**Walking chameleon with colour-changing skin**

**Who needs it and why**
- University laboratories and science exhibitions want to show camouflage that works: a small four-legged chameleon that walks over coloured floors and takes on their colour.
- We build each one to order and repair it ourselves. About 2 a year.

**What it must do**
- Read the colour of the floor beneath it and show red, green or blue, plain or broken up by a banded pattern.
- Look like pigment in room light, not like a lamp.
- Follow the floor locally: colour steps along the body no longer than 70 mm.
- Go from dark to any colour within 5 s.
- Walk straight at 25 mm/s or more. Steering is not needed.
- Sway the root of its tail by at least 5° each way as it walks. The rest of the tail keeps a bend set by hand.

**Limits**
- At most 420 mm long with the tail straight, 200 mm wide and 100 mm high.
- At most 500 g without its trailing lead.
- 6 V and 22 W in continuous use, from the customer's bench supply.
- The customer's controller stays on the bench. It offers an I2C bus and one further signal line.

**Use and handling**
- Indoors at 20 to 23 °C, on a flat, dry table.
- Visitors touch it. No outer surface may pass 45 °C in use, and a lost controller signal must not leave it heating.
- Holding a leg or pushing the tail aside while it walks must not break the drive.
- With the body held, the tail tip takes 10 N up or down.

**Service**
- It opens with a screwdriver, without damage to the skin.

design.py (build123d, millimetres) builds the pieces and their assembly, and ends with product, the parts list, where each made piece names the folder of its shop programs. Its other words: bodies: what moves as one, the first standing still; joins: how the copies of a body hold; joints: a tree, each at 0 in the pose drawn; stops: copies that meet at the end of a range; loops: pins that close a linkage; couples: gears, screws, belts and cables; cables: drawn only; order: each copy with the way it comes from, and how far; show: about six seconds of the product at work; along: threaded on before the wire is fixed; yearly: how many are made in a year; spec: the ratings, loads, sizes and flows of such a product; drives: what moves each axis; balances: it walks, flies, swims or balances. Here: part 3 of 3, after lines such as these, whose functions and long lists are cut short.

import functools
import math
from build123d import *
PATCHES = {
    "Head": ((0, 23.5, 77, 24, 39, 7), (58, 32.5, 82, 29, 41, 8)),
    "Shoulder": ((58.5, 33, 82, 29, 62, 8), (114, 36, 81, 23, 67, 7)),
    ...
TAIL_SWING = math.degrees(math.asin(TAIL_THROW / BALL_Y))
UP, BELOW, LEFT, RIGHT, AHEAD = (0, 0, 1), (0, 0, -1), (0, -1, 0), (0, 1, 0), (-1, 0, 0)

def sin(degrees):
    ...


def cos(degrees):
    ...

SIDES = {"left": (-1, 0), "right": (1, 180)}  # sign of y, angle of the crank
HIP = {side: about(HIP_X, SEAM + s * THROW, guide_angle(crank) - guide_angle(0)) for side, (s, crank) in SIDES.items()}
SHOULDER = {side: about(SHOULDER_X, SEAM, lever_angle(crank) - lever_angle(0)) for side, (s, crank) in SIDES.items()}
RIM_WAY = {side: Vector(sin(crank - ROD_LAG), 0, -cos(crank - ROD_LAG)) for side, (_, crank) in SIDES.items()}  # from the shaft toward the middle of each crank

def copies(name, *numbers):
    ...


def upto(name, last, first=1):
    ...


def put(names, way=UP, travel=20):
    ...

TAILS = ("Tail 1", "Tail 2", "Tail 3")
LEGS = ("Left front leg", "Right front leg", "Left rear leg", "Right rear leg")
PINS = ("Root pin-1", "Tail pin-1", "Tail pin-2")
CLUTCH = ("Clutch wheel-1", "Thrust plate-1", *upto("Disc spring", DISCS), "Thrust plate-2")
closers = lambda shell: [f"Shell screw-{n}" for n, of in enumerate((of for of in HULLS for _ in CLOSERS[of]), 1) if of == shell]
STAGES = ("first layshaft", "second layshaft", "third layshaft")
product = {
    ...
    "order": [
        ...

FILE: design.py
        put(copies("Left front lever", 1) + copies("Right front lever", 1)),
        put("Front axle-1", LEFT, 85),
        put(upto("Clip", 2), UP, 10),
        *[{"group": stage, "steps": [put(f"Pinion-{k}"), put(f"Wheel-{k}", RIGHT)]} for k, stage in enumerate(STAGES, 1)],
        {"group": "output", "steps": [  # the eccentric and the third wheel overlap, so their shafts go in meshed
            put("Crankshaft-1"), put("Eccentric-1", RIGHT), *[put(c, LEFT) for c in CLUTCH], put("Clutch clip-1", RIM_WAY["right"], 10), put(f"@{STAGES[2]}", AHEAD)]},
        {"group": "lid", "steps": [put("Gear case lid-1"), put("Crankshaft bush-2", RIGHT)]},
        *[{"group": f"{side} crank", "steps": [put(f"Crank-{k}"), put(f"Crank pin-{k}", (0, s, 0))]} for k, (side, (s, _)) in enumerate(SIDES.items(), 1)],
        *[{"group": f"{side} hip", "steps": [put(f"{side.title()} hip plate-1"), put(f"Guide pin-{k}", (0, -s, 0))]} for k, (side, (s, _)) in enumerate(SIDES.items(), 1)],
        {"group": "drive", "steps": [
            put("Gear case-1"),
            put("Crankshaft bush-1", LEFT),
            put(["Motor-1", "Motor shaft-1"], LEFT, 40),
            put("Motor pinion-1", RIGHT),
            *[put(c, LEFT) for c in ("Motor ring-1", "Motor cap-1", upto("Cap screw", 2))],
            *[put(c, RIGHT, 40) for c in (upto("Gear pin", 3), "@output", f"@{STAGES[1]}", f"@{STAGES[0]}", "Tail rod-1", "@lid", upto("Lid screw", 3))],
            *[step for k, (side, (s, _)) in enumerate(SIDES.items(), 1) for step in (
                put(f"@{side} crank", (0, s, 0)), put(f"Set screw-{k}", RIM_WAY[side]), put(f"Side rod-{k}", (0, s, 0), 30), put(f"@{side} hip", (0, s, 0), 30), put(f"Clip-{k + 2}", UP, 10))],
        ]},
        put("@drive", UP, 45),
        put(upto("Case screw", 4), BELOW),
        *[put(f"Pivot {part}-{k}", (0, s, 0)) for k, (s, _) in enumerate(SIDES.values(), 1) for part in ("bush", "screw")],
        put("Driver board-1"),
        put(upto("Driver screw", 4)),
        put("Tether clamp-1", BELOW),
        put(upto("Clamp screw", 2), BELOW),
        *[{"group": f"tail {k}", "steps": [put(f"Tail {k} floor-1"), put(f"Sensor board-{7 + k}"), put(f"Sensor screw-{7 + k}"), *[put(PINS[k - 1], UP, 30)] * (k > 1), *[put(f"Friction ring-{k}")] * (k < 3)]} for k in (1, 2, 3)],
        put("@tail 1", (1, 0, 0), 25),
        put(PINS[0], UP, 30),
        put("Pivot ball-1", RIGHT, 12),
        put("Tail rod screw-1", (sin(TAIL_SWING), cos(TAIL_SWING), 0), 15),
        put("@tail 2", UP, 40),
        put("@tail 3", UP, 30),
        *[step for t in TAILS[::-1] for step in (put(f"@{t.lower()} cap", UP, 45), put(closers(t), BELOW))],
        put("@back", UP, 55),
        put(closers("Trunk"), BELOW, 35),
        *[step for k, (name, s) in enumerate(zip(LEGS, (-1, 1, -1, 1)), 1) for step in (
            put(f"{name}-1", (0, s, 0), 30), put(f"Leg screw-{k}", Plane([*SHOULDER.values(), *HIP.values()][k - 1]).z_dir * -1))],
    ],
    "show": [{"light": True, "seconds": 0.7}, {"move": {"stride": 1440}, "seconds": 5.3, "steady": True}],
    "spec": {
        "size": [380, None, None],
        "grams": 400,
        "volts": 6,
        "watts": 22,
        "hot": {f"{p} skin-1": 36 for p in PATCHES},
    },
}
